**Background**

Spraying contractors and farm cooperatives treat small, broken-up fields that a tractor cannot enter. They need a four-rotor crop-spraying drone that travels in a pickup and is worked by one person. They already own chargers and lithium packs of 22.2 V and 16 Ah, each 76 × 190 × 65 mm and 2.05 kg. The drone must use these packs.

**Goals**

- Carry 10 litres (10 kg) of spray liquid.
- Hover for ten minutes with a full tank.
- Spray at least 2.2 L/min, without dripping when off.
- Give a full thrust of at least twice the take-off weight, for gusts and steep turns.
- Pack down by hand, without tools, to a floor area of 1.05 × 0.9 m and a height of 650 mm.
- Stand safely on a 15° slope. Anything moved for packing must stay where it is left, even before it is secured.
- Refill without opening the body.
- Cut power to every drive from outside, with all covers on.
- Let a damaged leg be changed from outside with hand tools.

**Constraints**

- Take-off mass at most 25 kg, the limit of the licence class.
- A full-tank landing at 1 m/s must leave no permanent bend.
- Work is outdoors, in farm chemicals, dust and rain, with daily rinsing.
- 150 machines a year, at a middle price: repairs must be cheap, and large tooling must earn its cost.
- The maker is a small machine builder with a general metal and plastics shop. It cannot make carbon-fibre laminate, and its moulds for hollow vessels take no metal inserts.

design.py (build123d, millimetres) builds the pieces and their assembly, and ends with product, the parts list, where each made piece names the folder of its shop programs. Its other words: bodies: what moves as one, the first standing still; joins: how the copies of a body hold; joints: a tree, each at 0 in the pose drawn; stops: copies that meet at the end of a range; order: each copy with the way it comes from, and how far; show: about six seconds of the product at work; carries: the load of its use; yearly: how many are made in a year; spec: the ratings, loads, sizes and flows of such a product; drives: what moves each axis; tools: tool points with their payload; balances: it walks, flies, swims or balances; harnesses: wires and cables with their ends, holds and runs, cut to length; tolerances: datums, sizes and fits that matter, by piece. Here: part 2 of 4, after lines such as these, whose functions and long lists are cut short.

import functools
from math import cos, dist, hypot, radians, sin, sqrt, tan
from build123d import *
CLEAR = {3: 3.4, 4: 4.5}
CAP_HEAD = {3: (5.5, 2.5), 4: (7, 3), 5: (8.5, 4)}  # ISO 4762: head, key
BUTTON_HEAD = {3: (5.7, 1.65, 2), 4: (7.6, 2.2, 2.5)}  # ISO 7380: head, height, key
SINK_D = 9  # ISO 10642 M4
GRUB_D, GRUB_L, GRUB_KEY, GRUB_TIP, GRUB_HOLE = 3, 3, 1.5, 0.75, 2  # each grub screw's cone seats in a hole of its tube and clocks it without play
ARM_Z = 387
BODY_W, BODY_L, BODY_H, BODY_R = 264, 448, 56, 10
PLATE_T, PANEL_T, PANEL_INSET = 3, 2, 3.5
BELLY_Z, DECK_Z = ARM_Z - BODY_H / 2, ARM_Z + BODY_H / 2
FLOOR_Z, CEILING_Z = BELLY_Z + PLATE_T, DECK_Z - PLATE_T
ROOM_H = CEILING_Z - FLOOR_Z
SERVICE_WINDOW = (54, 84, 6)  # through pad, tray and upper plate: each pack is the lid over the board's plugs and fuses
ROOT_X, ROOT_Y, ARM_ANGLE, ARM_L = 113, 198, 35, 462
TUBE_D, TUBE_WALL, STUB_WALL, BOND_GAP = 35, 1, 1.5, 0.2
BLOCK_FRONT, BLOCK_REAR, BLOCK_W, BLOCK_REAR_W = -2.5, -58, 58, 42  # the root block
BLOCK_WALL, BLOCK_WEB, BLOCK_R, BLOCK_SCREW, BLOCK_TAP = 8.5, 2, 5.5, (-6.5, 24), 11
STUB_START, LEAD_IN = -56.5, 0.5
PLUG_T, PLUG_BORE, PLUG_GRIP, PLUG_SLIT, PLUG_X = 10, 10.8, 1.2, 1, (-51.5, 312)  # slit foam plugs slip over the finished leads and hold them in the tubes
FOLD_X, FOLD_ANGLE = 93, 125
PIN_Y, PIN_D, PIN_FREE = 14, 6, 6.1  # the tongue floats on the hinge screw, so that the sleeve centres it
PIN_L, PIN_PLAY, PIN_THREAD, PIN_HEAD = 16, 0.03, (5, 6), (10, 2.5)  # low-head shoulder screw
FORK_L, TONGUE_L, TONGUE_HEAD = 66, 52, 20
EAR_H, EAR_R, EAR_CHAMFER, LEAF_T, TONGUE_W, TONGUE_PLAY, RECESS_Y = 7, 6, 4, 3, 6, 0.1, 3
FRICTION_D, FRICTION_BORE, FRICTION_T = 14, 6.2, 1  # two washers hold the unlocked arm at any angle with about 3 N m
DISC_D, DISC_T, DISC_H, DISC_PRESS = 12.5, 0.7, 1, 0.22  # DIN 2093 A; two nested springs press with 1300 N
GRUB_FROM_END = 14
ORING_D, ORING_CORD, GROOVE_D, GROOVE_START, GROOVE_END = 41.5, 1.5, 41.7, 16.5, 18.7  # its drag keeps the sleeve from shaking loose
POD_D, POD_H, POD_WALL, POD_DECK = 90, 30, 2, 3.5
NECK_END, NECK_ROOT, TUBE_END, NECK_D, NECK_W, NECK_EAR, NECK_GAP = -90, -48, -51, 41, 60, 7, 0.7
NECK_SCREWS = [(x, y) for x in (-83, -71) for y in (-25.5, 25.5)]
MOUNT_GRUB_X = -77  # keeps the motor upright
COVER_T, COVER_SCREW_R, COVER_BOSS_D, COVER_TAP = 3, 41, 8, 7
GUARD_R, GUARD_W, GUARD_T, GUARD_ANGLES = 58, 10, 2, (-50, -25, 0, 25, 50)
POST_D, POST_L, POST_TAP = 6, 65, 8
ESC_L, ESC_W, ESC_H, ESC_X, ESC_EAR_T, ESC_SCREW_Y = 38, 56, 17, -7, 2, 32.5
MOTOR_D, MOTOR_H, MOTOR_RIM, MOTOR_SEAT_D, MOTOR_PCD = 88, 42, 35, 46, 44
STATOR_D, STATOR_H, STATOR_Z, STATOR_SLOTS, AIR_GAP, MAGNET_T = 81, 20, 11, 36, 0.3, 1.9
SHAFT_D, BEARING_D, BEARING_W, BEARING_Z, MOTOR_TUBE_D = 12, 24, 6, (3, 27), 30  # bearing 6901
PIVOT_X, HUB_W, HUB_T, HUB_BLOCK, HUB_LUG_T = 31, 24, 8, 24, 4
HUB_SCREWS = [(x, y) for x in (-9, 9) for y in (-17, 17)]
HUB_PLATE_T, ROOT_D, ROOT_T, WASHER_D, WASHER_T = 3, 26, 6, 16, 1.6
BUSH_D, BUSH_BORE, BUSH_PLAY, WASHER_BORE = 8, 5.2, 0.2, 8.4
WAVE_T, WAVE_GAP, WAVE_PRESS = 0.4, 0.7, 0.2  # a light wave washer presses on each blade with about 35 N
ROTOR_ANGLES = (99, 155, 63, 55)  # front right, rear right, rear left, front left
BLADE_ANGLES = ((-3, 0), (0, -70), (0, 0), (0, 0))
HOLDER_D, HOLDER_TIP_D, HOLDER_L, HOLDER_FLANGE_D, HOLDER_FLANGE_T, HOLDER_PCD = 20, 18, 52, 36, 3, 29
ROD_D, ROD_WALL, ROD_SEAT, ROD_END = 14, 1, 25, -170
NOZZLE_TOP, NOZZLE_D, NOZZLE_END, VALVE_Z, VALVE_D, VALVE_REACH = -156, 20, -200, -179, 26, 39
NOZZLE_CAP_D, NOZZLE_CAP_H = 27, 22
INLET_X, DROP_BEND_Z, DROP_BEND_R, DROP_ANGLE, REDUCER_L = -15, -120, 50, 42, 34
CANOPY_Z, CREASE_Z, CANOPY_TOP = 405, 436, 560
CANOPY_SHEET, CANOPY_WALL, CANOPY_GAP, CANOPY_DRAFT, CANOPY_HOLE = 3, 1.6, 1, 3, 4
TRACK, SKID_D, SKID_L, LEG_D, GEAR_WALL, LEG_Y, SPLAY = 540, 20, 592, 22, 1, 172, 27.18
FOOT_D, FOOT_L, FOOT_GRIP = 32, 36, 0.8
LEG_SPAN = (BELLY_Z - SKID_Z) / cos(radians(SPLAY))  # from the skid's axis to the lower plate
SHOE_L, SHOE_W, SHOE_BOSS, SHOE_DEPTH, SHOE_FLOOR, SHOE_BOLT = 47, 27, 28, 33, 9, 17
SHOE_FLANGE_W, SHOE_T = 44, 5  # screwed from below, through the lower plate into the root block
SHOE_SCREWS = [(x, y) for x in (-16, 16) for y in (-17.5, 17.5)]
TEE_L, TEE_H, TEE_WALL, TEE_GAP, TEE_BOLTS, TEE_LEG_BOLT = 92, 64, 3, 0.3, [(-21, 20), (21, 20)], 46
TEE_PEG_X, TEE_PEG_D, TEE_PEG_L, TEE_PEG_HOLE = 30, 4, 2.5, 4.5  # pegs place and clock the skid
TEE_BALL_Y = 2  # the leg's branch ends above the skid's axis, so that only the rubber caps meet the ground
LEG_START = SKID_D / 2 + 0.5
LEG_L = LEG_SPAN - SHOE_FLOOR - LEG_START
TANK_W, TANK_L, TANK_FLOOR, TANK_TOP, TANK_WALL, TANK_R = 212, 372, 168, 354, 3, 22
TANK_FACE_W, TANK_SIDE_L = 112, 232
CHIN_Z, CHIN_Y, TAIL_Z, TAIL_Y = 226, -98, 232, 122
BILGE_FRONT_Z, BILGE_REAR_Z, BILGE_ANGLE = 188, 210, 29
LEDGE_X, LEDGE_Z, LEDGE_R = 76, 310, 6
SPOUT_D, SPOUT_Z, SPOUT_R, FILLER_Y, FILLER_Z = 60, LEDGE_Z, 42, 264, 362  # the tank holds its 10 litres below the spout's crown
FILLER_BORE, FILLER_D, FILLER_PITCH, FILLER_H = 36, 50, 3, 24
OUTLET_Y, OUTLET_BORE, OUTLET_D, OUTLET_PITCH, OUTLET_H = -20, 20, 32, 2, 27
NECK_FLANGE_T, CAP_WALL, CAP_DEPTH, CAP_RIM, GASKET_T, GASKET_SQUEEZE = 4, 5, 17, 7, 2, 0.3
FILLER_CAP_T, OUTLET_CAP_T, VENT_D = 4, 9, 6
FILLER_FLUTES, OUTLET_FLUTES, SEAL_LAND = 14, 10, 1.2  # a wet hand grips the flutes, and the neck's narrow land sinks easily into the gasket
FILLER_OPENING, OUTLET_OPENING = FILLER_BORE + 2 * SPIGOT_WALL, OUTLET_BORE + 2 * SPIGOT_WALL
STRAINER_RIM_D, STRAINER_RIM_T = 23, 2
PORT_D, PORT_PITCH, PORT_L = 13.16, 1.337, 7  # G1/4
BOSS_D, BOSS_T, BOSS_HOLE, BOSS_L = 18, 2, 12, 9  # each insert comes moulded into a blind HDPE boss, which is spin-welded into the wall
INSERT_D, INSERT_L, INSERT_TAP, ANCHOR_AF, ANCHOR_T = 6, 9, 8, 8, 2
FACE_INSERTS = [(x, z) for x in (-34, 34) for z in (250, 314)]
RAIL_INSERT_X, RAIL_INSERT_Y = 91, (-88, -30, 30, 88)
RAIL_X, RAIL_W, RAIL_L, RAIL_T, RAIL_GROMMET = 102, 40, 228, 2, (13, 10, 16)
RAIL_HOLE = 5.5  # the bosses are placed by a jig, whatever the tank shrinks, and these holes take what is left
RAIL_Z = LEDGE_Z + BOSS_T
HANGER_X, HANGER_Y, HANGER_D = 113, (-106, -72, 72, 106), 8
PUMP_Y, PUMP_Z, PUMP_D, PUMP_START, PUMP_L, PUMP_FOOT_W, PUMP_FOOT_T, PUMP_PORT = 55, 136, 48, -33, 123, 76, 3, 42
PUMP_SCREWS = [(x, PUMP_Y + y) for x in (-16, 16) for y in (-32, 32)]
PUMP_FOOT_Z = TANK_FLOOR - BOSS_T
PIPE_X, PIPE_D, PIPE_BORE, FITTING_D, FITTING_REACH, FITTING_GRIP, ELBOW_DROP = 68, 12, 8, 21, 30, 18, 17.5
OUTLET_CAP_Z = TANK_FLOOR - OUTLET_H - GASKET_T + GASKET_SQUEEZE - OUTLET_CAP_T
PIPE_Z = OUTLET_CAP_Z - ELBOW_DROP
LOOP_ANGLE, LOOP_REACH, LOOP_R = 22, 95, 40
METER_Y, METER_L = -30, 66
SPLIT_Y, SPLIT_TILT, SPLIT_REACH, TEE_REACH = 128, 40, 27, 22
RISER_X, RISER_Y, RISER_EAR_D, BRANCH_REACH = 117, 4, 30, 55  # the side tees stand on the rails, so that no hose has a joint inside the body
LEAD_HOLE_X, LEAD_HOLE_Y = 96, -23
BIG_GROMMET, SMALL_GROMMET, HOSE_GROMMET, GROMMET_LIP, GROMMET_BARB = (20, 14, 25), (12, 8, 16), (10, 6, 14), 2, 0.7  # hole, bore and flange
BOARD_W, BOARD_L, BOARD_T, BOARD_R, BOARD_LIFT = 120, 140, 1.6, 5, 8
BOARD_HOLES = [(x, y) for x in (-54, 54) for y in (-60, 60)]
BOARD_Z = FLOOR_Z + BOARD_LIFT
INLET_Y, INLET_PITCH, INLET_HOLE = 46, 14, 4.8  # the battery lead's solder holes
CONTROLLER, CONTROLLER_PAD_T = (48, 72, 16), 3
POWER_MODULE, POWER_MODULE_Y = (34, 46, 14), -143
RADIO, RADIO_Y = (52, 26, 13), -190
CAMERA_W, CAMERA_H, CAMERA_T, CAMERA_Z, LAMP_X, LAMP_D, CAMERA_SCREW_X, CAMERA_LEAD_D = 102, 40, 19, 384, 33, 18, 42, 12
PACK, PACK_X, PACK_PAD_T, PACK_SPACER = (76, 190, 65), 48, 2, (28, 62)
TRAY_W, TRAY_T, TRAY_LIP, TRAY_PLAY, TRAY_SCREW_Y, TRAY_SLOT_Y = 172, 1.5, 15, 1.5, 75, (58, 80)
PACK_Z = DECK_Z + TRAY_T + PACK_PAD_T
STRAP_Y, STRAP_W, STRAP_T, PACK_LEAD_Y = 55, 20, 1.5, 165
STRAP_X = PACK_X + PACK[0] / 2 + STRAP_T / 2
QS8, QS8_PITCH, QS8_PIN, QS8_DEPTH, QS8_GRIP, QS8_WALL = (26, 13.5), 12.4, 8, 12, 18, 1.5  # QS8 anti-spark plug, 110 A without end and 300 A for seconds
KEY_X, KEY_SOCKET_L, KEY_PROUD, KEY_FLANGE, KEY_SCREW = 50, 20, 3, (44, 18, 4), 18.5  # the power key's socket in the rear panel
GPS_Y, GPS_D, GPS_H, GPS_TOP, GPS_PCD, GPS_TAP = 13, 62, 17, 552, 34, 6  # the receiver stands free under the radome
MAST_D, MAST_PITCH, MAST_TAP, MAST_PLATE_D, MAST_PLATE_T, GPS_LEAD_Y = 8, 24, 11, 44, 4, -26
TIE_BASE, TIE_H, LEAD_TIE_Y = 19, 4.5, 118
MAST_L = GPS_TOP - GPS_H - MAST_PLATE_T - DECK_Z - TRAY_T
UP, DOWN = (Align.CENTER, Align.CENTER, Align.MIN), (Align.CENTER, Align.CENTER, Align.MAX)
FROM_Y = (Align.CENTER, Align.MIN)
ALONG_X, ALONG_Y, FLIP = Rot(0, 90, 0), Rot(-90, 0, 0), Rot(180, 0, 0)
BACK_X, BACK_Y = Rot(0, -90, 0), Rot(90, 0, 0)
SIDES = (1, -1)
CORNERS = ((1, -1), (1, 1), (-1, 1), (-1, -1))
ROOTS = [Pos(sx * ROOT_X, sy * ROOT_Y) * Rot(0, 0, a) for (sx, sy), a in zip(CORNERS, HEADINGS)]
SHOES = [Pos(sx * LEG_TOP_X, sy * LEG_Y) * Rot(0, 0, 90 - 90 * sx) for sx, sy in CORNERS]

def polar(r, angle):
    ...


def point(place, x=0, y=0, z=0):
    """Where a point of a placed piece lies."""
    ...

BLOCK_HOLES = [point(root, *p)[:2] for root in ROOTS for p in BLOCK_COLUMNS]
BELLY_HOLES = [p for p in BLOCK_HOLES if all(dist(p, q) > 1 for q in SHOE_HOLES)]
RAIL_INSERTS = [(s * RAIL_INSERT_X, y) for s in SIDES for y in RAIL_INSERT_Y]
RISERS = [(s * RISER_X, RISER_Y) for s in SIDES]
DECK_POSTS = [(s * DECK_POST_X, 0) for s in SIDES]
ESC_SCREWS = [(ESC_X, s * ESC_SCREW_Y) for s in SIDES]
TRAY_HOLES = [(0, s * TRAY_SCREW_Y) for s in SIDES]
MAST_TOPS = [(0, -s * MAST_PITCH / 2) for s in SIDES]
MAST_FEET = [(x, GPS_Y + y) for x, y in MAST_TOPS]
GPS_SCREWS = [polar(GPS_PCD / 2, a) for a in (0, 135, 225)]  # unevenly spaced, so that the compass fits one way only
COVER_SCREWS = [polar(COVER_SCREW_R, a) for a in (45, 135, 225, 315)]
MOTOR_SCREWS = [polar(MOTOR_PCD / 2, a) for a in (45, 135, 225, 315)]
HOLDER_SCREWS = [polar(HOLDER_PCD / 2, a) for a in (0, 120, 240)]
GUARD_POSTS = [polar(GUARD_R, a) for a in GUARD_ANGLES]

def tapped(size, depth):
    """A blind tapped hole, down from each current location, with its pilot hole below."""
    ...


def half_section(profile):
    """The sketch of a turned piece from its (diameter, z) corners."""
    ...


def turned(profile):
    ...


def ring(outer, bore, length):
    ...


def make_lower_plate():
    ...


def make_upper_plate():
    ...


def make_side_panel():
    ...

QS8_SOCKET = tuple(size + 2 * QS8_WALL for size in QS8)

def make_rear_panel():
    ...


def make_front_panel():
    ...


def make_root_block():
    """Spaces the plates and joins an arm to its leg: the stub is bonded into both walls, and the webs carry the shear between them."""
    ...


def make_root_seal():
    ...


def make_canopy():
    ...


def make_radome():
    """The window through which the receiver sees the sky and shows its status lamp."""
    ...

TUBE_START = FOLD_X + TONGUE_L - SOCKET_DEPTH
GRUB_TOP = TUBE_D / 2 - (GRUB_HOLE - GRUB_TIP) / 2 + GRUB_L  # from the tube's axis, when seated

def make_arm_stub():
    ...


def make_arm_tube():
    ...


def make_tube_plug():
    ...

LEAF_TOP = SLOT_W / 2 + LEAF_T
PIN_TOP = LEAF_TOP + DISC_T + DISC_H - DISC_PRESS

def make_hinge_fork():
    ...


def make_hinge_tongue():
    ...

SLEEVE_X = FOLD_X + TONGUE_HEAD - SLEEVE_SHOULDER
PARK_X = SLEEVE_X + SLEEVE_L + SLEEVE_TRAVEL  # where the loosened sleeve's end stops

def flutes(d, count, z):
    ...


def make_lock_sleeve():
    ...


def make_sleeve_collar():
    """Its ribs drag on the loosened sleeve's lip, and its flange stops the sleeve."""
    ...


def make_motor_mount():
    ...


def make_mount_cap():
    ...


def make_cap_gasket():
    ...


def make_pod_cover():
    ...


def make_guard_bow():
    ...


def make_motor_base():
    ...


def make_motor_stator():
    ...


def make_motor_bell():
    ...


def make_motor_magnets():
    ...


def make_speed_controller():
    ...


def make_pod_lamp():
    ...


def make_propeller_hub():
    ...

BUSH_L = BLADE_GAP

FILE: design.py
BUSH_OUTSIDE = [(BUSH_D - 0.6, BUSH_L), (BUSH_D, BUSH_L - 0.3), (BUSH_D, 0)]


def make_blade_bush():
    return turned(BUSH_OUTSIDE + [(BUSH_BORE, 0), (BUSH_BORE, BUSH_L)])


# ======== Drop rod and nozzle

HOLDER_OUTSIDE = [(HOLDER_TIP_D - 1, HOLDER_L), (HOLDER_TIP_D, HOLDER_L - 0.5), (HOLDER_D, HOLDER_FLANGE_T + 1), (HOLDER_D + 2, HOLDER_FLANGE_T), (HOLDER_FLANGE_D, HOLDER_FLANGE_T), (HOLDER_FLANGE_D, 0)]
HOLDER_BORE = ROD_D - 2 * ROD_WALL
HOLDER_INSIDE = [(ROD_D + BOND_GAP + 1, HOLDER_L), (ROD_D + BOND_GAP, HOLDER_L - 0.5), (ROD_D + BOND_GAP, HOLDER_L - ROD_SEAT), (HOLDER_BORE, HOLDER_L - ROD_SEAT)]
COVER_Z = -POD_H - COVER_T
ROD_L = COVER_Z - HOLDER_L + ROD_SEAT - ROD_END


def make_rod_holder():
    with BuildPart() as holder:
        revolve(half_section(HOLDER_OUTSIDE + [(HOLDER_BORE, 0)] + HOLDER_INSIDE[::-1]), Axis.Z)
        with Locations(HOLDER_SCREWS):
            Hole(CLEAR[3] / 2)
    return holder.part


def make_drop_rod():
    return ring(ROD_D, ROD_D - 2 * ROD_WALL, ROD_L)


def make_nozzle_body():
    with BuildPart() as body:
        with Locations((0, 0, NOZZLE_TOP)):
            Cylinder(NOZZLE_D / 2, NOZZLE_TOP - NOZZLE_END, align=DOWN)
            Cylinder(8, NOZZLE_TOP - NOZZLE_END + 10, align=DOWN)  # bayonet spigot
        with Locations((INLET_X, 0, NOZZLE_TOP)):
            Cylinder(6.5, NOZZLE_TOP - VALVE_Z, align=DOWN)
        with Locations(Pos(0, 0, VALVE_Z) * BACK_X):  # anti-drip valve
            add(turned([(0, 0), (17, 0), (17, 22), (VALVE_D, 22), (VALVE_D, VALVE_REACH - 7), (VALVE_D - 8, VALVE_REACH - 5), (VALVE_D - 10, VALVE_REACH), (0, VALVE_REACH)]))
            Cylinder(2, 22, align=UP, mode=Mode.SUBTRACT)
        with Locations((0, 0, NOZZLE_TOP)):
            Cylinder((ROD_D + BOND_GAP) / 2, NOZZLE_TOP - ROD_END, align=DOWN, mode=Mode.SUBTRACT)
        with Locations((INLET_X, 0, NOZZLE_TOP)):
            Cylinder(4, 12, align=DOWN, mode=Mode.SUBTRACT)
            Cylinder(1.8, NOZZLE_TOP - VALVE_Z, align=DOWN, mode=Mode.SUBTRACT)
        with Locations((0, 0, VALVE_Z + 3)):
            Cylinder(3, 40, align=DOWN, mode=Mode.SUBTRACT)
    return body.part


def make_nozzle_cap():
    with BuildPart() as cap:
        revolve(half_section([(16, 0), (NOZZLE_CAP_D - 2, 0), (NOZZLE_CAP_D, -1), (NOZZLE_CAP_D, -13), (NOZZLE_CAP_D - 6, -NOZZLE_CAP_H), (10, -NOZZLE_CAP_H), (10, -12), (16, -12)]), Axis.Z)
        with BuildSketch(Plane.XY.offset(-2)):
            with GridLocations(0, NOZZLE_CAP_D, 1, 2):
                RectangleRounded(5, 9, 2)  # finger wings
        extrude(amount=-11)
    return cap.part


def make_fan_tip():
    with BuildPart() as tip:
        revolve(half_section([(6, -10), (16, -10), (16, -12), (10, -12), (10, -NOZZLE_CAP_H - 1), (7, -NOZZLE_CAP_H - 3), (1.2, -NOZZLE_CAP_H - 3), (1.2, 1 - NOZZLE_CAP_H), (6, 4 - NOZZLE_CAP_H)]), Axis.Z)
        with Locations((0, 0, -NOZZLE_CAP_H - 3)):
            Box(12, 1.4, 3, mode=Mode.SUBTRACT)  # the slot that spreads the fan
    return tip.part


DROP_BEND_END = Pos(INLET_X - DROP_BEND_R, 0, DROP_BEND_Z) * Rot(0, -DROP_ANGLE, 0) * Pos(DROP_BEND_R, 0, 0)
REDUCER_PLACE = DROP_BEND_END * Pos(0, 0, 8)


def hose(start, bend_start, bend_end, end, outer, bore):
    """A length of hose with one bend."""
    with BuildPart() as piece:
        with BuildLine() as path:
            first = Line(start, bend_start)
            TangentArc(bend_start, bend_end, tangent=first % 1)
            Line(bend_end, end)
        with BuildSketch(Plane(start, z_dir=first % 0)):
            Circle(outer / 2)
            Circle(bore / 2, mode=Mode.SUBTRACT)
        sweep(path=path.line)
    return piece.part


def make_nozzle_hose():
    return hose((INLET_X, 0, NOZZLE_TOP - 12), (INLET_X, 0, DROP_BEND_Z), point(DROP_BEND_END), point(REDUCER_PLACE, z=14), 8, 5)


def make_hose_reducer():
    return turned([(8, 0), (12, 0), (12, 2), (10, 2), (10, 3), (13, 3), (13, 15), (11, 18), (11, REDUCER_L - 3), (8, REDUCER_L - 3), (8, REDUCER_L - 2), (10, REDUCER_L - 2),
                   (10, REDUCER_L), (6, REDUCER_L), (6, REDUCER_L - 13), (4, REDUCER_L - 13), (4, 14), (8, 14)])


# ======== Landing gear

SHOE_AXIS = Rot(0, -SPLAY, 0)  # its z runs up the leg


def make_leg_socket():
    with BuildPart() as shoe:
        with BuildSketch(Plane.XZ) as side:
            lean = tan(radians(SPLAY))
            (toe_x, _, toe_z), (heel_x, _, heel_z) = (point(SHOE_AXIS, s * SHOE_BOSS / 2, 0, -SHOE_DEPTH) for s in (-1, 1))
            Polygon((SHOE_L / 2, 0), (-SHOE_L / 2, 0), (-SHOE_L / 2, -SHOE_T), (toe_x + (toe_z + SHOE_T) * lean, -SHOE_T), (toe_x, toe_z),
                    (heel_x, heel_z), (SHOE_L / 2, heel_z + (heel_x - SHOE_L / 2) / lean), align=None)  # upright above, clear of a lower plate screw
            fillet([v for v in side.vertices() if abs(v.Y + SHOE_T) < 0.01 and abs(v.X) < SHOE_L / 2 - 3], 3.2)
        extrude(amount=SHOE_W / 2, both=True)
        Box(SHOE_L, SHOE_FLANGE_W, SHOE_T, align=DOWN)
        with Locations(SHOE_AXIS * Pos(0, 0, -SHOE_DEPTH) * FLIP):
            CounterSinkHole((LEG_D + BOND_GAP) / 2, (LEG_D + BOND_GAP) / 2 + LEAD_IN, SHOE_DEPTH - SHOE_FLOOR, 90)
        with Locations(SHOE_AXIS * Pos(0, 0, -SHOE_BOLT) * ALONG_Y):
            Hole(CLEAR[4] / 2)
        with Locations(SHOE_SCREWS):
            Hole(CLEAR[4] / 2)
    return shoe.part


LEG_HOLES = (TEE_LEG_BOLT - LEG_START, LEG_SPAN - SHOE_BOLT - LEG_START)
SKID_HOLES = sorted(SKID_L / 2 + a * LEG_Y + b * TEE_PEG_X for a, b in CORNERS)


def make_leg():
    with BuildPart() as leg:
        add(ring(LEG_D, LEG_D - 2 * GEAR_WALL, LEG_L))
        with Locations(Pos(0, 0, LEG_HOLES[0]) * ALONG_X, Pos(0, 0, LEG_HOLES[1]) * ALONG_Y):
            Hole(CLEAR[4] / 2)
    return leg.part


def make_skid():
    with BuildPart() as skid:
        add(ring(SKID_D, SKID_D - 2 * GEAR_WALL, SKID_L))
        with Locations([Pos(0, 0, z) * ALONG_X for z in SKID_HOLES]):
            Hole(TEE_PEG_HOLE / 2)
    return skid.part


TEE_BOSS_Z = LEG_D / 2 + TEE_WALL + 0.5


def tee_seats():
    """The skid (along x) and the leg (along y) as they lie in a tee."""
    with BuildPart() as seats:
        Cylinder(SKID_D / 2, TEE_L + 20, rotation=(0, 90, 0))
        with Locations(Pos(0, TEE_BALL_Y) * ALONG_Y):
            Cylinder(LEG_D / 2, TEE_H + 10, align=UP)
            Sphere(LEG_D / 2)
        with Locations([(s * TEE_PEG_X, 0, SKID_D / 2 + 0.5) for s in SIDES]):
            Cone(TEE_PEG_D / 2 - 0.3, TEE_PEG_D / 2, TEE_PEG_L + 0.5, align=DOWN, mode=Mode.SUBTRACT)
    return seats.part


def make_tee_half():
    with BuildPart() as tee:
        Cylinder(SKID_D / 2 + TEE_WALL, TEE_L, rotation=(0, 90, 0))
        with Locations(Pos(0, TEE_BALL_Y) * ALONG_Y):
            Cylinder(LEG_D / 2 + TEE_WALL, TEE_H - TEE_BALL_Y, align=UP)
            Sphere(LEG_D / 2 + TEE_WALL)
        with BuildSketch():  # gussets
            Polygon((1 - TEE_L / 2, 0), (TEE_L / 2 - 1, 0), (TEE_L / 2 - 7, SKID_D / 2 + TEE_WALL), (LEG_D / 2, TEE_H - 12), (-LEG_D / 2, TEE_H - 12), (7 - TEE_L / 2, SKID_D / 2 + TEE_WALL), align=None)
        extrude(amount=TEE_GAP + TEE_WALL)
        with Locations((0, TEE_LEG_BOLT)):
            Cone(6, 5, TEE_BOSS_Z, align=UP)
        split(bisect_by=Plane.XY.offset(TEE_GAP))
        add(tee_seats(), mode=Mode.SUBTRACT)
        with Locations(TEE_BOLTS + [(0, TEE_LEG_BOLT)]):
            Hole(CLEAR[4] / 2)
    return tee.part


FOOT_WALL = (FOOT_D - SKID_D) / 2


def make_skid_cap():
    with BuildPart() as cap:
        Cylinder(FOOT_D / 2, FOOT_L, align=UP)
        fillet(cap.edges().sort_by(Axis.Z)[-1], 4)
        Cylinder((SKID_D - FOOT_GRIP) / 2, FOOT_L - FOOT_WALL, align=UP, mode=Mode.SUBTRACT)
    return cap.part


# ======== Tank

@functools.cache
def tank_form(inset):
    """The solid within the tank's outer skin, or within a skin so far inside it."""
    half, end, side = TANK_W / 2, TANK_L / 2, TANK_SIDE_L / 2
    slopes = [((0, -end, CHIN_Z), (0, TANK_FLOOR - CHIN_Z, -end - CHIN_Y)), ((0, end, TAIL_Z), (0, TAIL_Z - TANK_FLOOR, TAIL_Y - end))]
    slopes += [((sx * half, sy * side, 0), (sx * (end - side), sy * (half - TANK_FACE_W / 2), 0)) for sx, sy in CORNERS]
    slopes += [((s * half, -side, BILGE_FRONT_Z), (s * tan(radians(BILGE_ANGLE)), (BILGE_REAR_Z - BILGE_FRONT_Z) / TANK_SIDE_L, -1)) for s in SIDES]
    with BuildPart() as form:
        with Locations((0, 0, TANK_FLOOR + inset)):
            Box(TANK_W - 2 * inset, TANK_L - 2 * inset, TANK_TOP - TANK_FLOOR - 2 * inset, align=UP)
        for origin, normal in slopes:
            split(bisect_by=Plane(origin, z_dir=normal).offset(-inset), keep=Keep.BOTTOM)
        fillet(form.edges(), TANK_R - inset)
        with BuildSketch(Plane.XZ):  # ledges for the rails
            with Locations([(s * (LEDGE_X + 50), LEDGE_Z + 50) for s in SIDES]):
                RectangleRounded(100 + 2 * inset, 100 + 2 * inset, LEDGE_R + inset)
        extrude(amount=end, both=True, mode=Mode.SUBTRACT)
        fillet(form.edges(Select.NEW), LEDGE_R - inset)
        with BuildLine(Plane.YZ) as spout:
            FilletPolyline((end - 20, SPOUT_Z), (FILLER_Y, SPOUT_Z), (FILLER_Y, FILLER_Z - inset), radius=SPOUT_R)
        with BuildSketch(Plane((0, end - 20, SPOUT_Z), z_dir=(0, 1, 0))):
            Circle(SPOUT_D / 2 - inset)
        sweep(path=spout.line)
        fillet(form.edges(Select.NEW), LEDGE_R + inset)
    return form.part


INSERT_PLACES = [Pos(*p, LEDGE_Z) for p in RAIL_INSERTS] + [Pos(*p, TANK_FLOOR) * FLIP for p in PUMP_SCREWS] + [Pos(x, -TANK_L / 2, z) * BACK_Y for x, z in FACE_INSERTS]


def make_tank():
    with BuildPart() as tank:
        add(tank_form(0))
        add(tank_form(TANK_WALL), mode=Mode.SUBTRACT)
        with Locations(INSERT_PLACES):
            Cylinder(BOSS_HOLE / 2, 3 * TANK_WALL, mode=Mode.SUBTRACT)
        with Locations((0, FILLER_Y, FILLER_Z)):
            Cylinder(FILLER_OPENING / 2, 3 * TANK_WALL, mode=Mode.SUBTRACT)
        with Locations((0, OUTLET_Y, TANK_FLOOR)):
            Cylinder(OUTLET_OPENING / 2, 3 * TANK_WALL, mode=Mode.SUBTRACT)
    return tank.part


def neck_outside(d, pitch, height, flange, opening):
    """A threaded neck from its mouth down to the flange and spigot that are spin-welded to the tank."""
    core, spigot = d - 1.4 * pitch, opening - 0.2
    return [(core, height), (d, height - 0.7 * pitch), (d, NECK_FLANGE_T + 2 * pitch), (core, NECK_FLANGE_T + 2 * pitch), (core, NECK_FLANGE_T), (flange, NECK_FLANGE_T),
            (flange, 0), (spigot, 0), (spigot, -TANK_WALL)]


FILLER_OUTSIDE = neck_outside(FILLER_D, FILLER_PITCH, FILLER_H, FILLER_D + 2, FILLER_OPENING)
OUTLET_OUTSIDE = neck_outside(OUTLET_D, OUTLET_PITCH, OUTLET_H, OUTLET_D + 6, OUTLET_OPENING)
FILLER_INSIDE = [(FILLER_OUTSIDE[0][0] - 2 * SEAL_LAND, FILLER_H), (FILLER_BORE, FILLER_H - 3), (FILLER_BORE, -TANK_WALL)]
OUTLET_INSIDE = [(OUTLET_OUTSIDE[0][0] - 2 * SEAL_LAND, OUTLET_H), (STRAINER_RIM_D + 0.2, OUTLET_H - 1), (STRAINER_RIM_D + 0.2, OUTLET_H - STRAINER_RIM_T),
                 (OUTLET_BORE, OUTLET_H - STRAINER_RIM_T), (OUTLET_BORE, -TANK_WALL)]


def make_filler_neck():
    return turned(FILLER_OUTSIDE + FILLER_INSIDE[::-1])


def make_outlet_neck():
    return turned(OUTLET_OUTSIDE + OUTLET_INSIDE[::-1])


def cap_outside(d, lid):
    return [(d + 2 * CAP_WALL - 1, lid + CAP_DEPTH), (d + 2 * CAP_WALL, lid + CAP_DEPTH - 0.5), (d + 2 * CAP_WALL, 1.5), (d + 2 * CAP_WALL - 3, 0)]


def screw_cap(d, pitch, lid, hole, flute_count):
    """A cap lying on its lid. The thread's relief keeps the gasket."""
    with BuildPart() as cap:
        revolve(half_section(cap_outside(d, lid) + [(hole, 0), (hole, lid), (d + 0.4, lid), (d + 0.4, lid + 2 * pitch), (d, lid + 2 * pitch), (d, lid + CAP_DEPTH)]), Axis.Z)
        extrude(flutes(d + 2 * CAP_WALL, flute_count, 0), lid + CAP_DEPTH - CAP_RIM, mode=Mode.SUBTRACT)
    return cap.part


def make_filler_cap():
    return screw_cap(FILLER_D, FILLER_PITCH, FILLER_CAP_T, VENT_D, FILLER_FLUTES)


def make_outlet_cap():
    return screw_cap(OUTLET_D, OUTLET_PITCH, OUTLET_CAP_T, PORT_D, OUTLET_FLUTES)


def make_filler_gasket():
    return ring(FILLER_D, FILLER_BORE - 2, GASKET_T)


def make_outlet_gasket():
    return ring(OUTLET_D, OUTLET_BORE - 2, GASKET_T)


def make_strainer():
    with BuildPart() as strainer:
        revolve(half_section([(OUTLET_BORE - 3, 0), (STRAINER_RIM_D, 0), (STRAINER_RIM_D, STRAINER_RIM_T), (OUTLET_BORE - 0.2, STRAINER_RIM_T), (OUTLET_BORE - 0.2, 12),
                              (OUTLET_BORE - 4, 14), (OUTLET_BORE - 5, 42), (0, 42), (0, 41), (OUTLET_BORE - 7, 41), (OUTLET_BORE - 6, 13), (OUTLET_BORE - 3, 11)]), Axis.Z)
        with Locations((0, 0, 27)):
            with PolarLocations(0, 6, angular_range=180):
                Box(OUTLET_BORE, 0.8, 22, mode=Mode.SUBTRACT)
    return strainer.part


def insert_form():
    """The outside of an insert: the hexagon at its blind end keeps it from turning in its boss, and from pulling out."""
    with BuildPart() as insert:
        with BuildSketch(Plane.XY.offset(BOSS_T - INSERT_L)):
            RegularPolygon(ANCHOR_AF / 2, 6, major_radius=False)
        extrude(amount=ANCHOR_T)
        with Locations((0, 0, BOSS_T)):
            Cylinder(INSERT_D / 2, INSERT_L, align=DOWN)
    return insert.part


def make_tank_boss():
    pilot = BOSS_HOLE - 0.2
    with BuildPart() as boss:
        revolve(half_section([(0, BOSS_T), (BOSS_D - 1, BOSS_T), (BOSS_D, 0), (pilot, 0), (pilot, 1 - BOSS_L), (pilot - 2, -BOSS_L), (0, -BOSS_L)]), Axis.Z)
        add(insert_form(), mode=Mode.SUBTRACT)
    return boss.part


def make_tank_insert():
    with BuildPart() as insert:
        add(insert_form())
        with Locations((0, 0, BOSS_T)):
            Hole(4 / 2, INSERT_TAP)
    return insert.part


def make_tank_rail():
    with BuildPart() as rail:
        with BuildSketch():
            with Locations((RAIL_X, 0)):
                RectangleRounded(RAIL_W, RAIL_L, 6)
            with Locations(RISERS[0]):
                Circle(RISER_EAR_D / 2)
            with Locations((HANGER_X, LEAD_HOLE_Y)):  # the leads of pump and meter slip out here with their plugs on
                Rectangle(RAIL_W, 6, align=(Align.MIN, Align.CENTER), mode=Mode.SUBTRACT)
        extrude(amount=RAIL_T)
        with Locations([(RAIL_INSERT_X, y) for y in RAIL_INSERT_Y]):
            Hole(RAIL_HOLE / 2)
        with Locations([(HANGER_X, y) for y in HANGER_Y]):
            Hole(CLEAR[4] / 2)
        with Locations(RISERS[0]):
            Hole(BIG_GROMMET[0] / 2)
        with Locations((HANGER_X, LEAD_HOLE_Y)):
            Hole(RAIL_GROMMET[0] / 2)
    return rail.part


# ======== Pump and plumbing

COLLAR_T = 3
PUMP_AXIS = Pos(PUMP_START, PUMP_Y, PUMP_Z) * ALONG_X
PUMP_HEAD = PUMP_START + PUMP_L - PIPE_X


def socket_leg(d, reach):
    """One leg of a push-in fitting at each current location, up to its release collar."""
    Cylinder(d / 2, reach - COLLAR_T, align=UP)


def socket_bore(tube, bore, reach, grip):
    add(turned([(0, 0), (bore, 0), (bore, reach - grip), (tube, reach - grip), (tube, reach), (0, reach)]), mode=Mode.SUBTRACT)


def make_pump_housing():
    ports = [Pos(PIPE_X, PUMP_Y, PIPE_Z) * turn for turn in (ALONG_Y, BACK_Y)]
    with BuildPart() as pump:
        with Locations(PUMP_AXIS):
            add(turned([(0, 0), (PUMP_D - 4, 0), (PUMP_D, 2), (PUMP_D, 44), (PUMP_D + 3, 44), (PUMP_D + 3, 50), (PUMP_D - 4, 50), (PUMP_D - 4, PUMP_L - 2 * PUMP_HEAD), (0, PUMP_L - 2 * PUMP_HEAD)]))
        with BuildSketch(Plane.YZ.offset(PIPE_X)):  # the head with its check valves
            with Locations((PUMP_Y, PUMP_Z - 6)):
                RectangleRounded(52, 62, 8)
        extrude(amount=PUMP_HEAD, both=True)
        with BuildSketch(Plane.YZ.offset(PIPE_X + PUMP_HEAD)):
            with Locations((PUMP_Y, PUMP_Z - 6)):
                with GridLocations(38, 24, 2, 3):
                    Circle(3)
        extrude(amount=2)
        with Locations(Pos(PIPE_X + PUMP_HEAD, PUMP_Y, PIPE_Z) * ALONG_X):  # cap of the bypass valve, which opens from outlet to inlet at the rated pressure
            Cylinder(8, 6, align=UP)
        with BuildSketch(Plane.XY.offset(PUMP_FOOT_Z)):
            with Locations((0, PUMP_Y)):
                RectangleRounded(46, PUMP_FOOT_W, 5)
            with Locations(PUMP_SCREWS):
                Circle(CLEAR[4] / 2, mode=Mode.SUBTRACT)
        extrude(amount=-PUMP_FOOT_T)
        with Locations((0, PUMP_Y, PUMP_FOOT_Z)):
            Box(44, 22, 12, align=DOWN)
        with Locations(ports):
            socket_leg(FITTING_D, PUMP_PORT)
            socket_bore(PIPE_D, PIPE_BORE, PUMP_PORT, FITTING_GRIP)
        with Locations(PUMP_AXIS):  # rooms of the rotor and the eccentric
            add(turned([(0, 2), (44, 2), (44, 36), (35, 36), (35, 9), (6.05, 9), (6.05, 56), (30, 56), (30, 76), (0, 76)]), mode=Mode.SUBTRACT)
            Cylinder(1, 2, align=UP, mode=Mode.SUBTRACT)  # breather
    return pump.part


def make_pump_rotor():
    with BuildPart() as rotor:
        revolve(half_section([(0, 4), (42, 4), (42, 33), (36, 33), (36, 7), (10, 7), (10, 8.9), (6, 8.9), (6, 56.1), (10, 56.1), (10, 60), (0, 60)]), Axis.Z)
        with Locations((1.5, 0, 60)):
            Cylinder(11, 10, align=UP)  # the eccentric that works the diaphragm
    return rotor.part


def make_release_collar():
    return turned([(PIPE_D, 0), (PIPE_D + 6, 0), (PIPE_D + 6, -2), (PIPE_D + 2, -2), (PIPE_D + 2, -COLLAR_T), (PIPE_D, -COLLAR_T)])


def make_outlet_elbow():
    leg = Pos(0, 0, -ELBOW_DROP) * ALONG_X
    with BuildPart() as elbow:
        Cylinder(PORT_D / 2, PORT_L, align=UP)
        with BuildSketch():
            RegularPolygon(8.5, 6, major_radius=False)
        extrude(amount=-5.5)
        with Locations((0, 0, -5.5)):
            Cylinder(FITTING_D / 2 + 0.5, ELBOW_DROP + 6, align=DOWN)
        with Locations(leg):
            socket_leg(FITTING_D, FITTING_REACH)
            socket_bore(PIPE_D, PIPE_BORE, FITTING_REACH, FITTING_GRIP)
        Cylinder(PIPE_BORE / 2 + 0.2, 2 * ELBOW_DROP + PIPE_BORE + 1, mode=Mode.SUBTRACT)
    return elbow.part


def make_union_elbow():
    with BuildPart() as elbow:
        Sphere(FITTING_D / 2 + 0.5)
        with Locations(BACK_X, ALONG_Y):
            socket_leg(FITTING_D, FITTING_REACH)
            socket_bore(PIPE_D, PIPE_BORE, FITTING_REACH, FITTING_GRIP)
        Sphere(PIPE_BORE / 2 + 0.5, mode=Mode.SUBTRACT)
    return elbow.part


OUTLET_ELBOW = Pos(0, OUTLET_Y, OUTLET_CAP_Z) * Rot(0, 0, -90 - LOOP_ANGLE)
UNION_ELBOW = OUTLET_ELBOW * Pos(LOOP_REACH, 0, -ELBOW_DROP)
SEATED = FITTING_REACH - FITTING_GRIP


def make_outlet_hose():
    return ring(PIPE_D, PIPE_BORE, LOOP_REACH - 2 * SEATED)


def make_suction_hose():
    c, s = polar(1, LOOP_ANGLE)
    bend_start = point(UNION_ELBOW, y=(PIPE_X - UNION_ELBOW.position.X - LOOP_R * (1 + s)) / c)
    return hose(point(UNION_ELBOW, y=SEATED), bend_start, (PIPE_X, bend_start[1] + LOOP_R * c, PIPE_Z), (PIPE_X, METER_Y - METER_L / 2 + FITTING_GRIP, PIPE_Z), PIPE_D, PIPE_BORE)


PUMP_HOSE_Y = METER_Y + METER_L / 2 - FITTING_GRIP


def make_pump_hose():
    return ring(PIPE_D, PIPE_BORE, PUMP_Y - PUMP_PORT + FITTING_GRIP - PUMP_HOSE_Y)


METER_TOP = 19


def make_flow_meter():
    with BuildPart() as meter:
        Cylinder(16, 24)  # the turbine's room
        with BuildSketch():
            RectangleRounded(22, 22, 4)
        extrude(amount=METER_TOP)
        with Locations(ALONG_Y, BACK_Y):
            socket_leg(FITTING_D - 2, METER_L / 2)
            socket_bore(PIPE_D, PIPE_BORE, METER_L / 2, FITTING_GRIP)
    return meter.part


DELIVERY_Y = PUMP_Y + PUMP_PORT - FITTING_GRIP


def make_delivery_hose():
    return ring(PIPE_D, PIPE_BORE, SPLIT_Y - SPLIT_REACH + FITTING_GRIP - DELIVERY_Y)


def make_pump_tee():
    with BuildPart() as tee:
        with Locations(BACK_Y):
            add(turned([(0, 0), (14, 0), (14, 6), (FITTING_D - 2, 8), (FITTING_D - 2, SPLIT_REACH), (0, SPLIT_REACH)]))
        Cylinder(7.5, 2 * TEE_REACH, rotation=(0, 90, 0))
        with Locations(ALONG_X, BACK_X):
            socket_bore(8, 6.5, TEE_REACH, 15)
        with Locations(BACK_Y):
            socket_bore(PIPE_D, 6, SPLIT_REACH, FITTING_GRIP)
    return tee.part


SIDE_TEE_Z = RAIL_Z + RAIL_T + 9


def make_side_tee():
    with BuildPart() as tee:
        Cylinder(7.5, TEE_REACH, align=DOWN)
        Cylinder(6.5, 2 * TEE_REACH, rotation=(90, 0, 0))
        with Locations(ALONG_Y, BACK_Y):
            socket_bore(6, 5, TEE_REACH, 14)
        with Locations(FLIP):
            socket_bore(8, 4.5, TEE_REACH, 15)
    return tee.part


def grommet(hole, bore, flange, wall=PLATE_T):
    """Its flange lies on z = 0; the tapered nose is pushed through the plate and catches below it."""
    barb = hole + 2 * GROMMET_BARB
    return turned([(bore, GROMMET_LIP - 0.5), (bore + 1, GROMMET_LIP), (flange - 2, GROMMET_LIP), (flange, GROMMET_LIP - 1), (flange, 0), (hole, 0), (hole, -wall), (barb, -wall),
                   (hole - 1, -wall - GROMMET_LIP), (bore, -wall - GROMMET_LIP)])


def make_vent_valve():
    """Lets air into the tank and no liquid out."""
    with BuildPart() as valve:
        add(grommet(VENT_D, 2.5, VENT_D + 4, FILLER_CAP_T))
        with Locations((0, 0, -FILLER_CAP_T - GROMMET_LIP)):
            Cone(1.2, VENT_D / 2 - 0.5, 5, align=DOWN)
            Cone(0.75, 1.25, 5, align=DOWN, mode=Mode.SUBTRACT)
    return valve.part


# ======== Electrics

def make_distribution_board():
    with BuildPart() as board:
        with BuildSketch():
            RectangleRounded(BOARD_W, BOARD_L, BOARD_R)
        extrude(amount=BOARD_T)
        with Locations(BOARD_HOLES):
            Hole(3.2 / 2)
        with Locations([(s * INLET_PITCH / 2, INLET_Y) for s in SIDES]):
            Hole(INLET_HOLE / 2)
    return board.part


def module(size, sockets):
    """A cased unit with its JST GH sockets: name: (place of the mouth, pins)."""
    with BuildPart() as case:
        with BuildSketch():
            RectangleRounded(size[0], size[1], 3)
        extrude(amount=size[2])
        chamfer(case.faces().sort_by(Axis.Z)[-1].edges(), 1)
        for place, pins in sockets.values():
            with Locations(place):
                Box(1.25 * pins + 1.6, 4.5, 3.2, align=DOWN, mode=Mode.SUBTRACT)
    return case.part


CONTROLLER_SOCKETS = {
    "power": (Pos(-11, -CONTROLLER[1] / 2, 10) * BACK_Y, 6), "radio": (Pos(11, -CONTROLLER[1] / 2, 10) * BACK_Y, 5),
    "outputs": (Pos(0, -8, CONTROLLER[2]) * Rot(0, 0, 90), 8), "gps": (Pos(0, GPS_LEAD_Y, CONTROLLER[2]), 4)}
POWER_SOCKETS = {"out": (Pos(-8, 12, POWER_MODULE[2]), 6)}
RADIO_SOCKETS = {"camera": (Pos(0, -2, RADIO[2]), 4), "link": (Pos(14, 5, RADIO[2]), 5)}
GPS_SOCKETS = {"bus": (Pos(0, -GPS_D / 2, 3) * BACK_Y, 4)}


def make_flight_controller():
    return module(CONTROLLER, CONTROLLER_SOCKETS)


def make_power_module():
    return module(POWER_MODULE, POWER_SOCKETS)


def make_radio():
    return module(RADIO, RADIO_SOCKETS)


def pad(width, length, thickness):
    with BuildPart() as piece:
        with BuildSketch():
            RectangleRounded(width, length, 4)
        extrude(amount=thickness)
    return piece.part


def make_controller_pad():
    return pad(CONTROLLER[0] - 4, CONTROLLER[1] - 4, CONTROLLER_PAD_T)


def make_battery_pad():
    with BuildPart() as piece:
        with BuildSketch():
            RectangleRounded(PACK[0] - 4, PACK[1] - 6, 4)
            RectangleRounded(*SERVICE_WINDOW, mode=Mode.SUBTRACT)
        extrude(amount=PACK_PAD_T)
    return piece.part


PACK_GAP = 2 * PACK_X - PACK[0]


def make_pack_spacer():
    return pad(*PACK_SPACER, PACK_GAP)


def make_satellite_receiver():
    with BuildPart() as puck:
        Cylinder(GPS_D / 2, GPS_H, align=UP)
        fillet(puck.edges().sort_by(Axis.Z)[-1], 4)
        with Locations(GPS_SOCKETS["bus"][0]):
            Box(6.6, 4.5, 3.2, align=DOWN, mode=Mode.SUBTRACT)
        with Locations(GPS_SCREWS):
            Cylinder(3 / 2, GPS_TAP, align=UP, mode=Mode.SUBTRACT)
    return puck.part


def make_mast():
    with BuildPart() as mast:
        Cylinder(MAST_D / 2, MAST_L, align=UP)
        with Locations(Pos(0, 0, MAST_L), FLIP):
            tapped(4, MAST_TAP)
    return mast.part


def make_mast_plate():
    with BuildPart() as plate:
        Cylinder(MAST_PLATE_D / 2, MAST_PLATE_T, align=UP)
        with Locations([(*p, MAST_PLATE_T) for p in MAST_TOPS]):
            CounterSinkHole(CLEAR[4] / 2, SINK_D / 2, MAST_PLATE_T, 90)
        with Locations(GPS_SCREWS):
            Hole(CLEAR[3] / 2)
    return plate.part

def make_camera_housing():
    with BuildPart() as camera:
        with BuildSketch():
            RectangleRounded(CAMERA_W, CAMERA_H - 8, 13)
            RectangleRounded(46, CAMERA_H, 3)
        extrude(amount=CAMERA_T)
        chamfer(camera.faces().sort_by(Axis.Z)[-1].edges(), 1.5)
        with Locations([(x, 0, CAMERA_T) for x in (-LAMP_X, 0, LAMP_X)]):
            Cylinder(LAMP_D / 2 + 3, 2, align=UP)  # bezels
            Cylinder(LAMP_D / 2, 4, mode=Mode.SUBTRACT)
        with GridLocations(2 * CAMERA_SCREW_X, 0, 2, 1):
            Cylinder(3 / 2, 8, align=UP, mode=Mode.SUBTRACT)
    return camera.part


def make_lens():
    return turned([(0, 0), (LAMP_D, 0), (LAMP_D, 3.5), (LAMP_D - 5, 4.5), (0, 4.5)])


PACK_SOCKET = Pos(0, PACK[1] / 2 + 3, 48) * ALONG_Y


def qs8_shell(grow=0):
    """The section of a QS8 plug, keyed by its one round end."""
    width, height = (size + 2 * grow for size in QS8)
    with BuildSketch() as shell:
        SlotOverall(width, height)
        Rectangle(width / 2, height, align=(Align.MIN, Align.CENTER))
    return shell.sketch


def qs8_nose(play=0):
    """The shroud and pins of a QS8 plug, or the room for them in its socket."""
    with BuildPart() as nose:
        extrude(qs8_shell(play), -QS8_DEPTH - play)
        extrude(qs8_shell(-1 - play), -QS8_DEPTH - play, mode=Mode.SUBTRACT)
        with GridLocations(QS8_PITCH, 0, 2, 1):
            Cylinder(QS8_PIN / 2, QS8_DEPTH + play, align=DOWN)
    return nose.part


def make_battery_plug():
    with BuildPart() as plug:
        extrude(qs8_shell(), QS8_GRIP)
        add(qs8_nose())
    return plug.part


def make_power_key():
    """A plug whose pins are bridged, with an eye to pull it by."""
    with BuildPart() as key:
        add(make_battery_plug())
        with Locations(Pos(0, 0, QS8_GRIP + 8) * ALONG_Y):
            Torus(QS8[0] / 2 - 2.5, 2)
    return key.part


def make_key_socket():
    with BuildPart() as socket:
        with BuildSketch():
            RectangleRounded(*QS8_SOCKET, 2)
        extrude(amount=-KEY_SOCKET_L)
        with BuildSketch(Plane.XY.offset(-KEY_PROUD - PANEL_T)):
            RectangleRounded(*KEY_FLANGE[:2], 3)
            with GridLocations(2 * KEY_SCREW, 0, 2, 1):
                Circle(3 / 2, mode=Mode.SUBTRACT)
        extrude(amount=-KEY_FLANGE[2])
        add(qs8_nose(0.15), mode=Mode.SUBTRACT)
    return socket.part


def make_battery():
    with BuildPart() as pack:
        Box(*PACK, align=UP)
        fillet(pack.edges(), 4)
        with Locations(PACK_SOCKET):
            Box(*QS8_SOCKET, 4, align=DOWN)
            add(qs8_nose(0.15), mode=Mode.SUBTRACT)
    return pack.part


TRAY_L = PACK[1] + 2 * (TRAY_PLAY + TRAY_T)


def tray_holes():
    with BuildSketch() as holes:
        with Locations(TRAY_HOLES + MAST_FEET):
            Circle(CLEAR[4] / 2)
        with Locations((0, GPS_LEAD_Y)):
            Circle(SMALL_GROMMET[2] / 2 + 1)
        with GridLocations(2 * PACK_X, 0, 2, 1):
            RectangleRounded(*SERVICE_WINDOW)
            with Locations([(0, s * y) for y in TRAY_SLOT_Y for s in SIDES]):
                SlotOverall(SERVICE_WINDOW[0], 12)
    return holes.sketch


def make_battery_tray():
    with BuildPart() as tray:
        with BuildSketch(Plane.YZ):
            RectangleRounded(TRAY_L, 2 * TRAY_LIP, 2 * TRAY_T, align=FROM_Y)
            with Locations((0, TRAY_T)):
                RectangleRounded(TRAY_L - 2 * TRAY_T, 2 * TRAY_LIP, TRAY_T, align=FROM_Y, mode=Mode.SUBTRACT)
            Rectangle(TRAY_L, TRAY_LIP, align=FROM_Y, mode=Mode.INTERSECT)
        extrude(amount=TRAY_W / 2, both=True)
        extrude(tray_holes(), TRAY_T, mode=Mode.SUBTRACT)
    return tray.part


def make_battery_strap():
    height = PACK_Z + PACK[2] - CEILING_Z
    with BuildPart() as strap:
        with BuildSketch(Plane.XZ):
            with Locations((0, height / 2)):
                RectangleRounded(2 * STRAP_X + STRAP_T, height + 2 * STRAP_T, 1 + STRAP_T)
                RectangleRounded(2 * STRAP_X - STRAP_T, height, 1, mode=Mode.SUBTRACT)
        extrude(amount=STRAP_W / 2, both=True)
        with Locations((PACK_X, 0, height + STRAP_T)):
            Box(14, STRAP_W + 6, 3, align=UP)  # buckle
    return strap.part


# ======== Standard parts

def key_socket(key, top, depth):
    with BuildSketch(Plane.XY.offset(top)) as hexagon:
        RegularPolygon(key / 2, 6, major_radius=False)
    extrude(hexagon.sketch, -depth, mode=Mode.SUBTRACT)


def shank(d, length):
    return [(0, -length), (0.77 * d, -length), (d, 0.12 * d - length), (d, 0)]


@functools.cache
def cap_screw(d, length):
    head, key = CAP_HEAD[d]
    with BuildPart() as screw:
        revolve(half_section(shank(d, length) + [(head, 0), (head, 0.9 * d), (0.9 * head, d), (0, d)]), Axis.Z)
        key_socket(key, d, 0.55 * d)
    return screw.part


@functools.cache
def button_screw(d, length):
    head, height, key = BUTTON_HEAD[d]
    with BuildPart() as screw:
        revolve(half_section(shank(d, length) + [(head, 0), (head, 0.15 * height), (0.9 * head, 0.4 * height), (0.45 * head, height), (0, height)]), Axis.Z)
        key_socket(key, height, 0.6 * height)
    return screw.part


@functools.cache
def sunk_screw(length):
    with BuildPart() as screw:
        revolve(half_section(shank(4, length)[:3] + [(4, 2 - SINK_D / 2), (SINK_D, 0), (0, 0)]), Axis.Z)
        key_socket(2.5, 0, 1.8)
    return screw.part


@functools.cache
def make_grub_screw():
    with BuildPart() as screw:
        revolve(half_section([(0, -GRUB_L), (GRUB_TIP, -GRUB_L), (GRUB_D, (GRUB_D - GRUB_TIP) / 2 - GRUB_L), (GRUB_D, 0), (0, 0)]), Axis.Z)
        key_socket(GRUB_KEY, 0, 1.2)
    return screw.part


def make_thumb_screw():
    return turned(shank(3, 10) + [(6, 0), (6, 5), (12, 5), (12, 7.2), (11.4, 7.5), (0, 7.5)])


def make_locknut():
    with BuildPart() as nut:
        with BuildSketch():
            RegularPolygon(3.5, 6, major_radius=False)
        extrude(amount=3.2)
        with Locations((0, 0, 3.2)):
            Cone(3.3, 2.8, 1.8, align=UP)
        Hole(4 / 2)
    return nut.part


def make_hinge_screw():
    (d, length), (head, height) = PIN_THREAD, PIN_HEAD
    with BuildPart() as screw:
        revolve(half_section(shank(d, PIN_L + length)[:3] + [(d, -PIN_L), (PIN_D - PIN_PLAY, -PIN_L), (PIN_D - PIN_PLAY, 0), (head, 0), (head, height - 0.5), (head - 1, height), (0, height)]), Axis.Z)
        key_socket(3, height, 2)
    return screw.part


def make_disc_spring():
    return turned([(DISC_D, 0), (DISC_D, DISC_T), (FRICTION_BORE, DISC_H), (FRICTION_BORE, DISC_H - DISC_T)])


def make_sleeve_o_ring():
    with BuildPart() as o_ring:
        Torus((ORING_D + ORING_CORD) / 2, ORING_CORD / 2)
    return o_ring.part


def make_wave_washer():
    bow = WAVE_GAP + WAVE_PRESS - WAVE_T
    radius = (WASHER_D ** 2 / 4 + bow ** 2) / (2 * bow)
    with BuildPart() as washer:
        with BuildSketch(Plane.XZ):
            with Locations((0, bow - radius)):
                Circle(radius + WAVE_T)
                Circle(radius, mode=Mode.SUBTRACT)
        extrude(amount=WASHER_D, both=True)
        add(ring(WASHER_D, WASHER_BORE, ROOT_T), mode=Mode.INTERSECT)
    return washer.part


def make_guard_post():
    return turned([(0, POST_TAP), (3, POST_TAP), (3, 0), (POST_D, 0), (POST_D, POST_L), (3, POST_L), (3, POST_L - POST_TAP), (0, POST_L - POST_TAP)])


def make_board_standoff():
    with BuildPart() as standoff:
        Cylinder(3.25, BOARD_LIFT, align=UP)
        chamfer(standoff.edges().filter_by(GeomType.CIRCLE), 0.45)
        with BuildSketch():
            RegularPolygon(2.75, 6, major_radius=False, rotation=30)
        extrude(amount=BOARD_LIFT, mode=Mode.INTERSECT)
        Hole(3 / 2)
    return standoff.part


def make_tie_mount():
    with BuildPart() as mount:
        add(pad(TIE_BASE, TIE_BASE, 1.5))
        Box(6, 9, TIE_H, align=UP)
        with Locations((0, 0, 1.5)):
            Box(6, 4.2, 1.6, align=UP, mode=Mode.SUBTRACT)
    return mount.part


# ======== Where things stand

UPRIGHT = Plane.YZ.location
ARMS = [Pos(0, 0, ARM_Z) * root for root in ROOTS]
PODS = [arm * Pos(ARM_L, 0, 0) for arm in ARMS]
ROTORS = [Pos(pod.position) * Rot(0, 0, a) for pod, a in zip(PODS, ROTOR_ANGLES)]
HUB_FACE_Z = MOTOR_H + HUB_T
PIVOTS = [rotor * Rot(0, 0, a) * Pos(PIVOT_X, 0, HUB_FACE_Z) for rotor in ROTORS for a in (0, 180)]
BLADES = [pivot * Pos(0, 0, WAVE_GAP + ROOT_T / 2) * Rot(0, 0, a) for pivot, a in zip(PIVOTS, sum(BLADE_ANGLES, ()))]
LEGS = [shoe * Pos(0, 0, BELLY_Z) * SHOE_AXIS * Pos(0, 0, -LEG_SPAN) for shoe in SHOES]
TEES = [leg * UPRIGHT for leg in LEGS]
SHOE_BOLTS = [leg * Pos(0, 0, LEG_SPAN - SHOE_BOLT) * (BACK_Y if sx * sy > 0 else ALONG_Y) for leg, (sx, sy) in zip(LEGS, CORNERS)]
FRONT_WALL_Y = PANEL_INSET - BODY_L / 2
CAMERA = Pos(0, FRONT_WALL_Y - PANEL_T / 2, CAMERA_Z) * BACK_Y
FILLER_CAP = Pos(0, FILLER_Y, FILLER_Z + FILLER_H + GASKET_T - GASKET_SQUEEZE + FILLER_CAP_T) * FLIP
CONTROLLER_PLACE = Pos(0, 0, BOARD_Z + BOARD_T + CONTROLLER_PAD_T)
POWER_PLACE, RADIO_PLACE, GPS_PLACE = Pos(0, POWER_MODULE_Y, FLOOR_Z), Pos(0, RADIO_Y, FLOOR_Z), Pos(0, GPS_Y, GPS_TOP - GPS_H)
PACKS = [Pos(s * PACK_X, 0, PACK_Z) for s in SIDES]
METER, SPLIT = Pos(PIPE_X, METER_Y, PIPE_Z), Pos(PIPE_X, SPLIT_Y, PIPE_Z) * Rot(0, -SPLIT_TILT, 0)
LEAD_TIE = Pos(0, LEAD_TIE_Y, FLOOR_Z)
KEY = Pos(KEY_X, PANEL_T / 2 - FRONT_WALL_Y + KEY_PROUD, ARM_Z) * ALONG_Y * Rot(0, 0, -90)
KNUCKLES = [arm * Pos(FOLD_X, PIN_Y) for arm in ARMS]


def copies(piece, *levels):
    """The piece at every product of the lists of places."""
    places = [Location()]
    for level in levels:
        places = [a * b for a in places for b in (level if isinstance(level, list) else [level])]
    return [place * piece for place in places]


def spots(points, z):
    return [Pos(x, y, z) for x, y in points]


if __name__ == "__main__":
    collar, locknut, lens = make_release_collar(), make_locknut(), make_lens()
    assembly = Compound(children=[
        Pos(0, 0, BELLY_Z) * make_lower_plate(),  # Lower plate-1
        Pos(0, 0, CEILING_Z) * make_upper_plate(),  # Upper plate-1
        Pos(0, FRONT_WALL_Y + PANEL_T / 2, ARM_Z) * BACK_Y * make_front_panel(),  # Front panel-1
        Pos(0, PANEL_T / 2 - FRONT_WALL_Y, ARM_Z) * BACK_Y * make_rear_panel(),  # Rear panel-1
        *copies(make_side_panel(), [Pos(s * (BODY_W / 2 - PANEL_INSET) - PANEL_T / 2, 0, ARM_Z) for s in SIDES], UPRIGHT),  # Side panel
        *copies(make_root_block(), ARMS),  # Root block
        *copies(make_root_seal(), ARMS, Pos(BLOCK_FRONT, 0, 0) * UPRIGHT),  # Root seal
        *copies(cap_screw(4, 12), spots(BELLY_HOLES, BELLY_Z), FLIP),  # Lower plate screw
        *copies(cap_screw(4, 12), spots(BLOCK_HOLES, DECK_Z)),  # Upper plate screw
        *copies(ring(HANGER_D, 4, ROOM_H), spots(DECK_POSTS, FLOOR_Z)),  # Deck post
        *copies(button_screw(4, 10), spots(DECK_POSTS, BELLY_Z), FLIP),  # Deck post foot screw
        *copies(button_screw(4, 10), spots(DECK_POSTS, DECK_Z)),  # Deck post top screw
        Location() * make_canopy(),  # Canopy-1
        Pos(0, GPS_Y, CANOPY_TOP + BOND_GAP / 2) * make_radome(),  # Radome-1
        *copies(make_thumb_screw(), ARMS, Pos(CANOPY_GAP + CANOPY_WALL + 0.25, 0, BODY_H / 2) * ALONG_X),  # Canopy screw
        *copies(make_arm_stub(), ARMS, Pos(STUB_START, 0, 0) * ALONG_X),  # Arm stub
        *copies(make_grub_screw(), ARMS, Pos(BLOCK_SCREW[0], -GRUB_TOP, 0) * BACK_Y),  # Stub grub screw
        *copies(make_hinge_fork(), ARMS, Pos(FOLD_X, 0, 0) * ALONG_X),  # Hinge fork
        *copies(make_hinge_tongue(), ARMS, Pos(FOLD_X, 0, 0) * BACK_X),  # Hinge tongue
        *copies(ring(FRICTION_D, FRICTION_BORE, FRICTION_T), KNUCKLES, [Location(), FLIP], Pos(0, 0, TONGUE_W / 2)),  # Friction washer
        *copies(make_disc_spring(), KNUCKLES, [Pos(0, 0, LEAF_TOP + z) for z in (0, DISC_T)]),  # Disc spring
        *copies(make_hinge_screw(), KNUCKLES, Pos(0, 0, PIN_TOP)),  # Hinge screw
        *copies(make_grub_screw(), ARMS, Pos(FOLD_X - FORK_L + GRUB_FROM_END, 0, GRUB_TOP)),  # Fork grub screw
        *copies(make_grub_screw(), ARMS, Pos(FOLD_X + TONGUE_L - GRUB_FROM_END, 0, GRUB_TOP)),  # Tongue grub screw
        *copies(make_sleeve_o_ring(), ARMS, Pos(FOLD_X + (GROOVE_START + GROOVE_END) / 2, 0, 0) * ALONG_X),  # Sleeve O-ring
        *copies(make_lock_sleeve(), ARMS, Pos(SLEEVE_X, 0, 0) * ALONG_X),  # Lock sleeve
        *copies(make_sleeve_collar(), ARMS, Pos(PARK_X, 0, 0) * ALONG_X),  # Sleeve collar
        *copies(make_arm_tube(), ARMS, Pos(TUBE_START, 0, 0) * ALONG_X),  # Arm tube
        *copies(make_tube_plug(), ARMS, [Pos(x - PLUG_T / 2, 0, 0) for x in PLUG_X], ALONG_X),  # Tube plug
        *copies(make_motor_mount(), PODS),  # Motor mount
        *copies(make_mount_cap(), PODS),  # Mount cap
        *copies(make_cap_gasket(), PODS),  # Cap gasket
        *copies(cap_screw(3, 14), PODS, spots(NECK_SCREWS, NECK_EAR)),  # Mount screw
        *copies(make_grub_screw(), PODS, Pos(MOUNT_GRUB_X, 0, -GRUB_TOP) * FLIP),  # Mount grub screw
        *copies(make_motor_base(), PODS),  # Motor base
        *copies(make_motor_stator(), PODS),  # Motor stator
        *copies(ring(BEARING_D, SHAFT_D + 4, BEARING_W), PODS, [Pos(0, 0, z) for z in BEARING_Z]),  # Motor bearing outer ring
        *copies(ring(SHAFT_D + 3.9, SHAFT_D, BEARING_W), ROTORS, [Pos(0, 0, z) for z in BEARING_Z]),  # Motor bearing inner ring
        *copies(make_motor_bell(), ROTORS),  # Motor bell
        *copies(make_motor_magnets(), ROTORS, Pos(0, 0, STATOR_Z)),  # Motor magnets
        *copies(sunk_screw(10), PODS, spots(MOTOR_SCREWS, -POD_DECK), FLIP),  # Motor screw
        *copies(make_speed_controller(), PODS),  # Speed controller
        *copies(make_pod_lamp(), PODS),  # Pod lamp
        *copies(button_screw(3, 5), PODS, spots(ESC_SCREWS, -POD_DECK - ESC_EAR_T), FLIP),  # Controller screw
        *copies(make_pod_cover(), PODS, Pos(0, 0, COVER_Z)),  # Pod cover
        *copies(button_screw(3, 8), PODS, spots(COVER_SCREWS, COVER_Z), FLIP),  # Cover screw
        *copies(make_guard_post(), PODS, spots(GUARD_POSTS, -POD_H)),  # Guard post
        *copies(button_screw(3, 8), PODS, spots(GUARD_POSTS, COVER_Z), FLIP),  # Guard foot screw
        *copies(make_guard_bow(), PODS, Pos(0, 0, POST_L - POD_H)),  # Guard bow
        *copies(button_screw(3, 8), PODS, spots(GUARD_POSTS, POST_L - POD_H + GUARD_T)),  # Guard screw
        *copies(make_propeller_hub(), ROTORS, Pos(0, 0, MOTOR_H)),  # Propeller hub
        *copies(cap_screw(3, 10), ROTORS, spots(HUB_SCREWS, MOTOR_H + HUB_LUG_T)),  # Hub screw
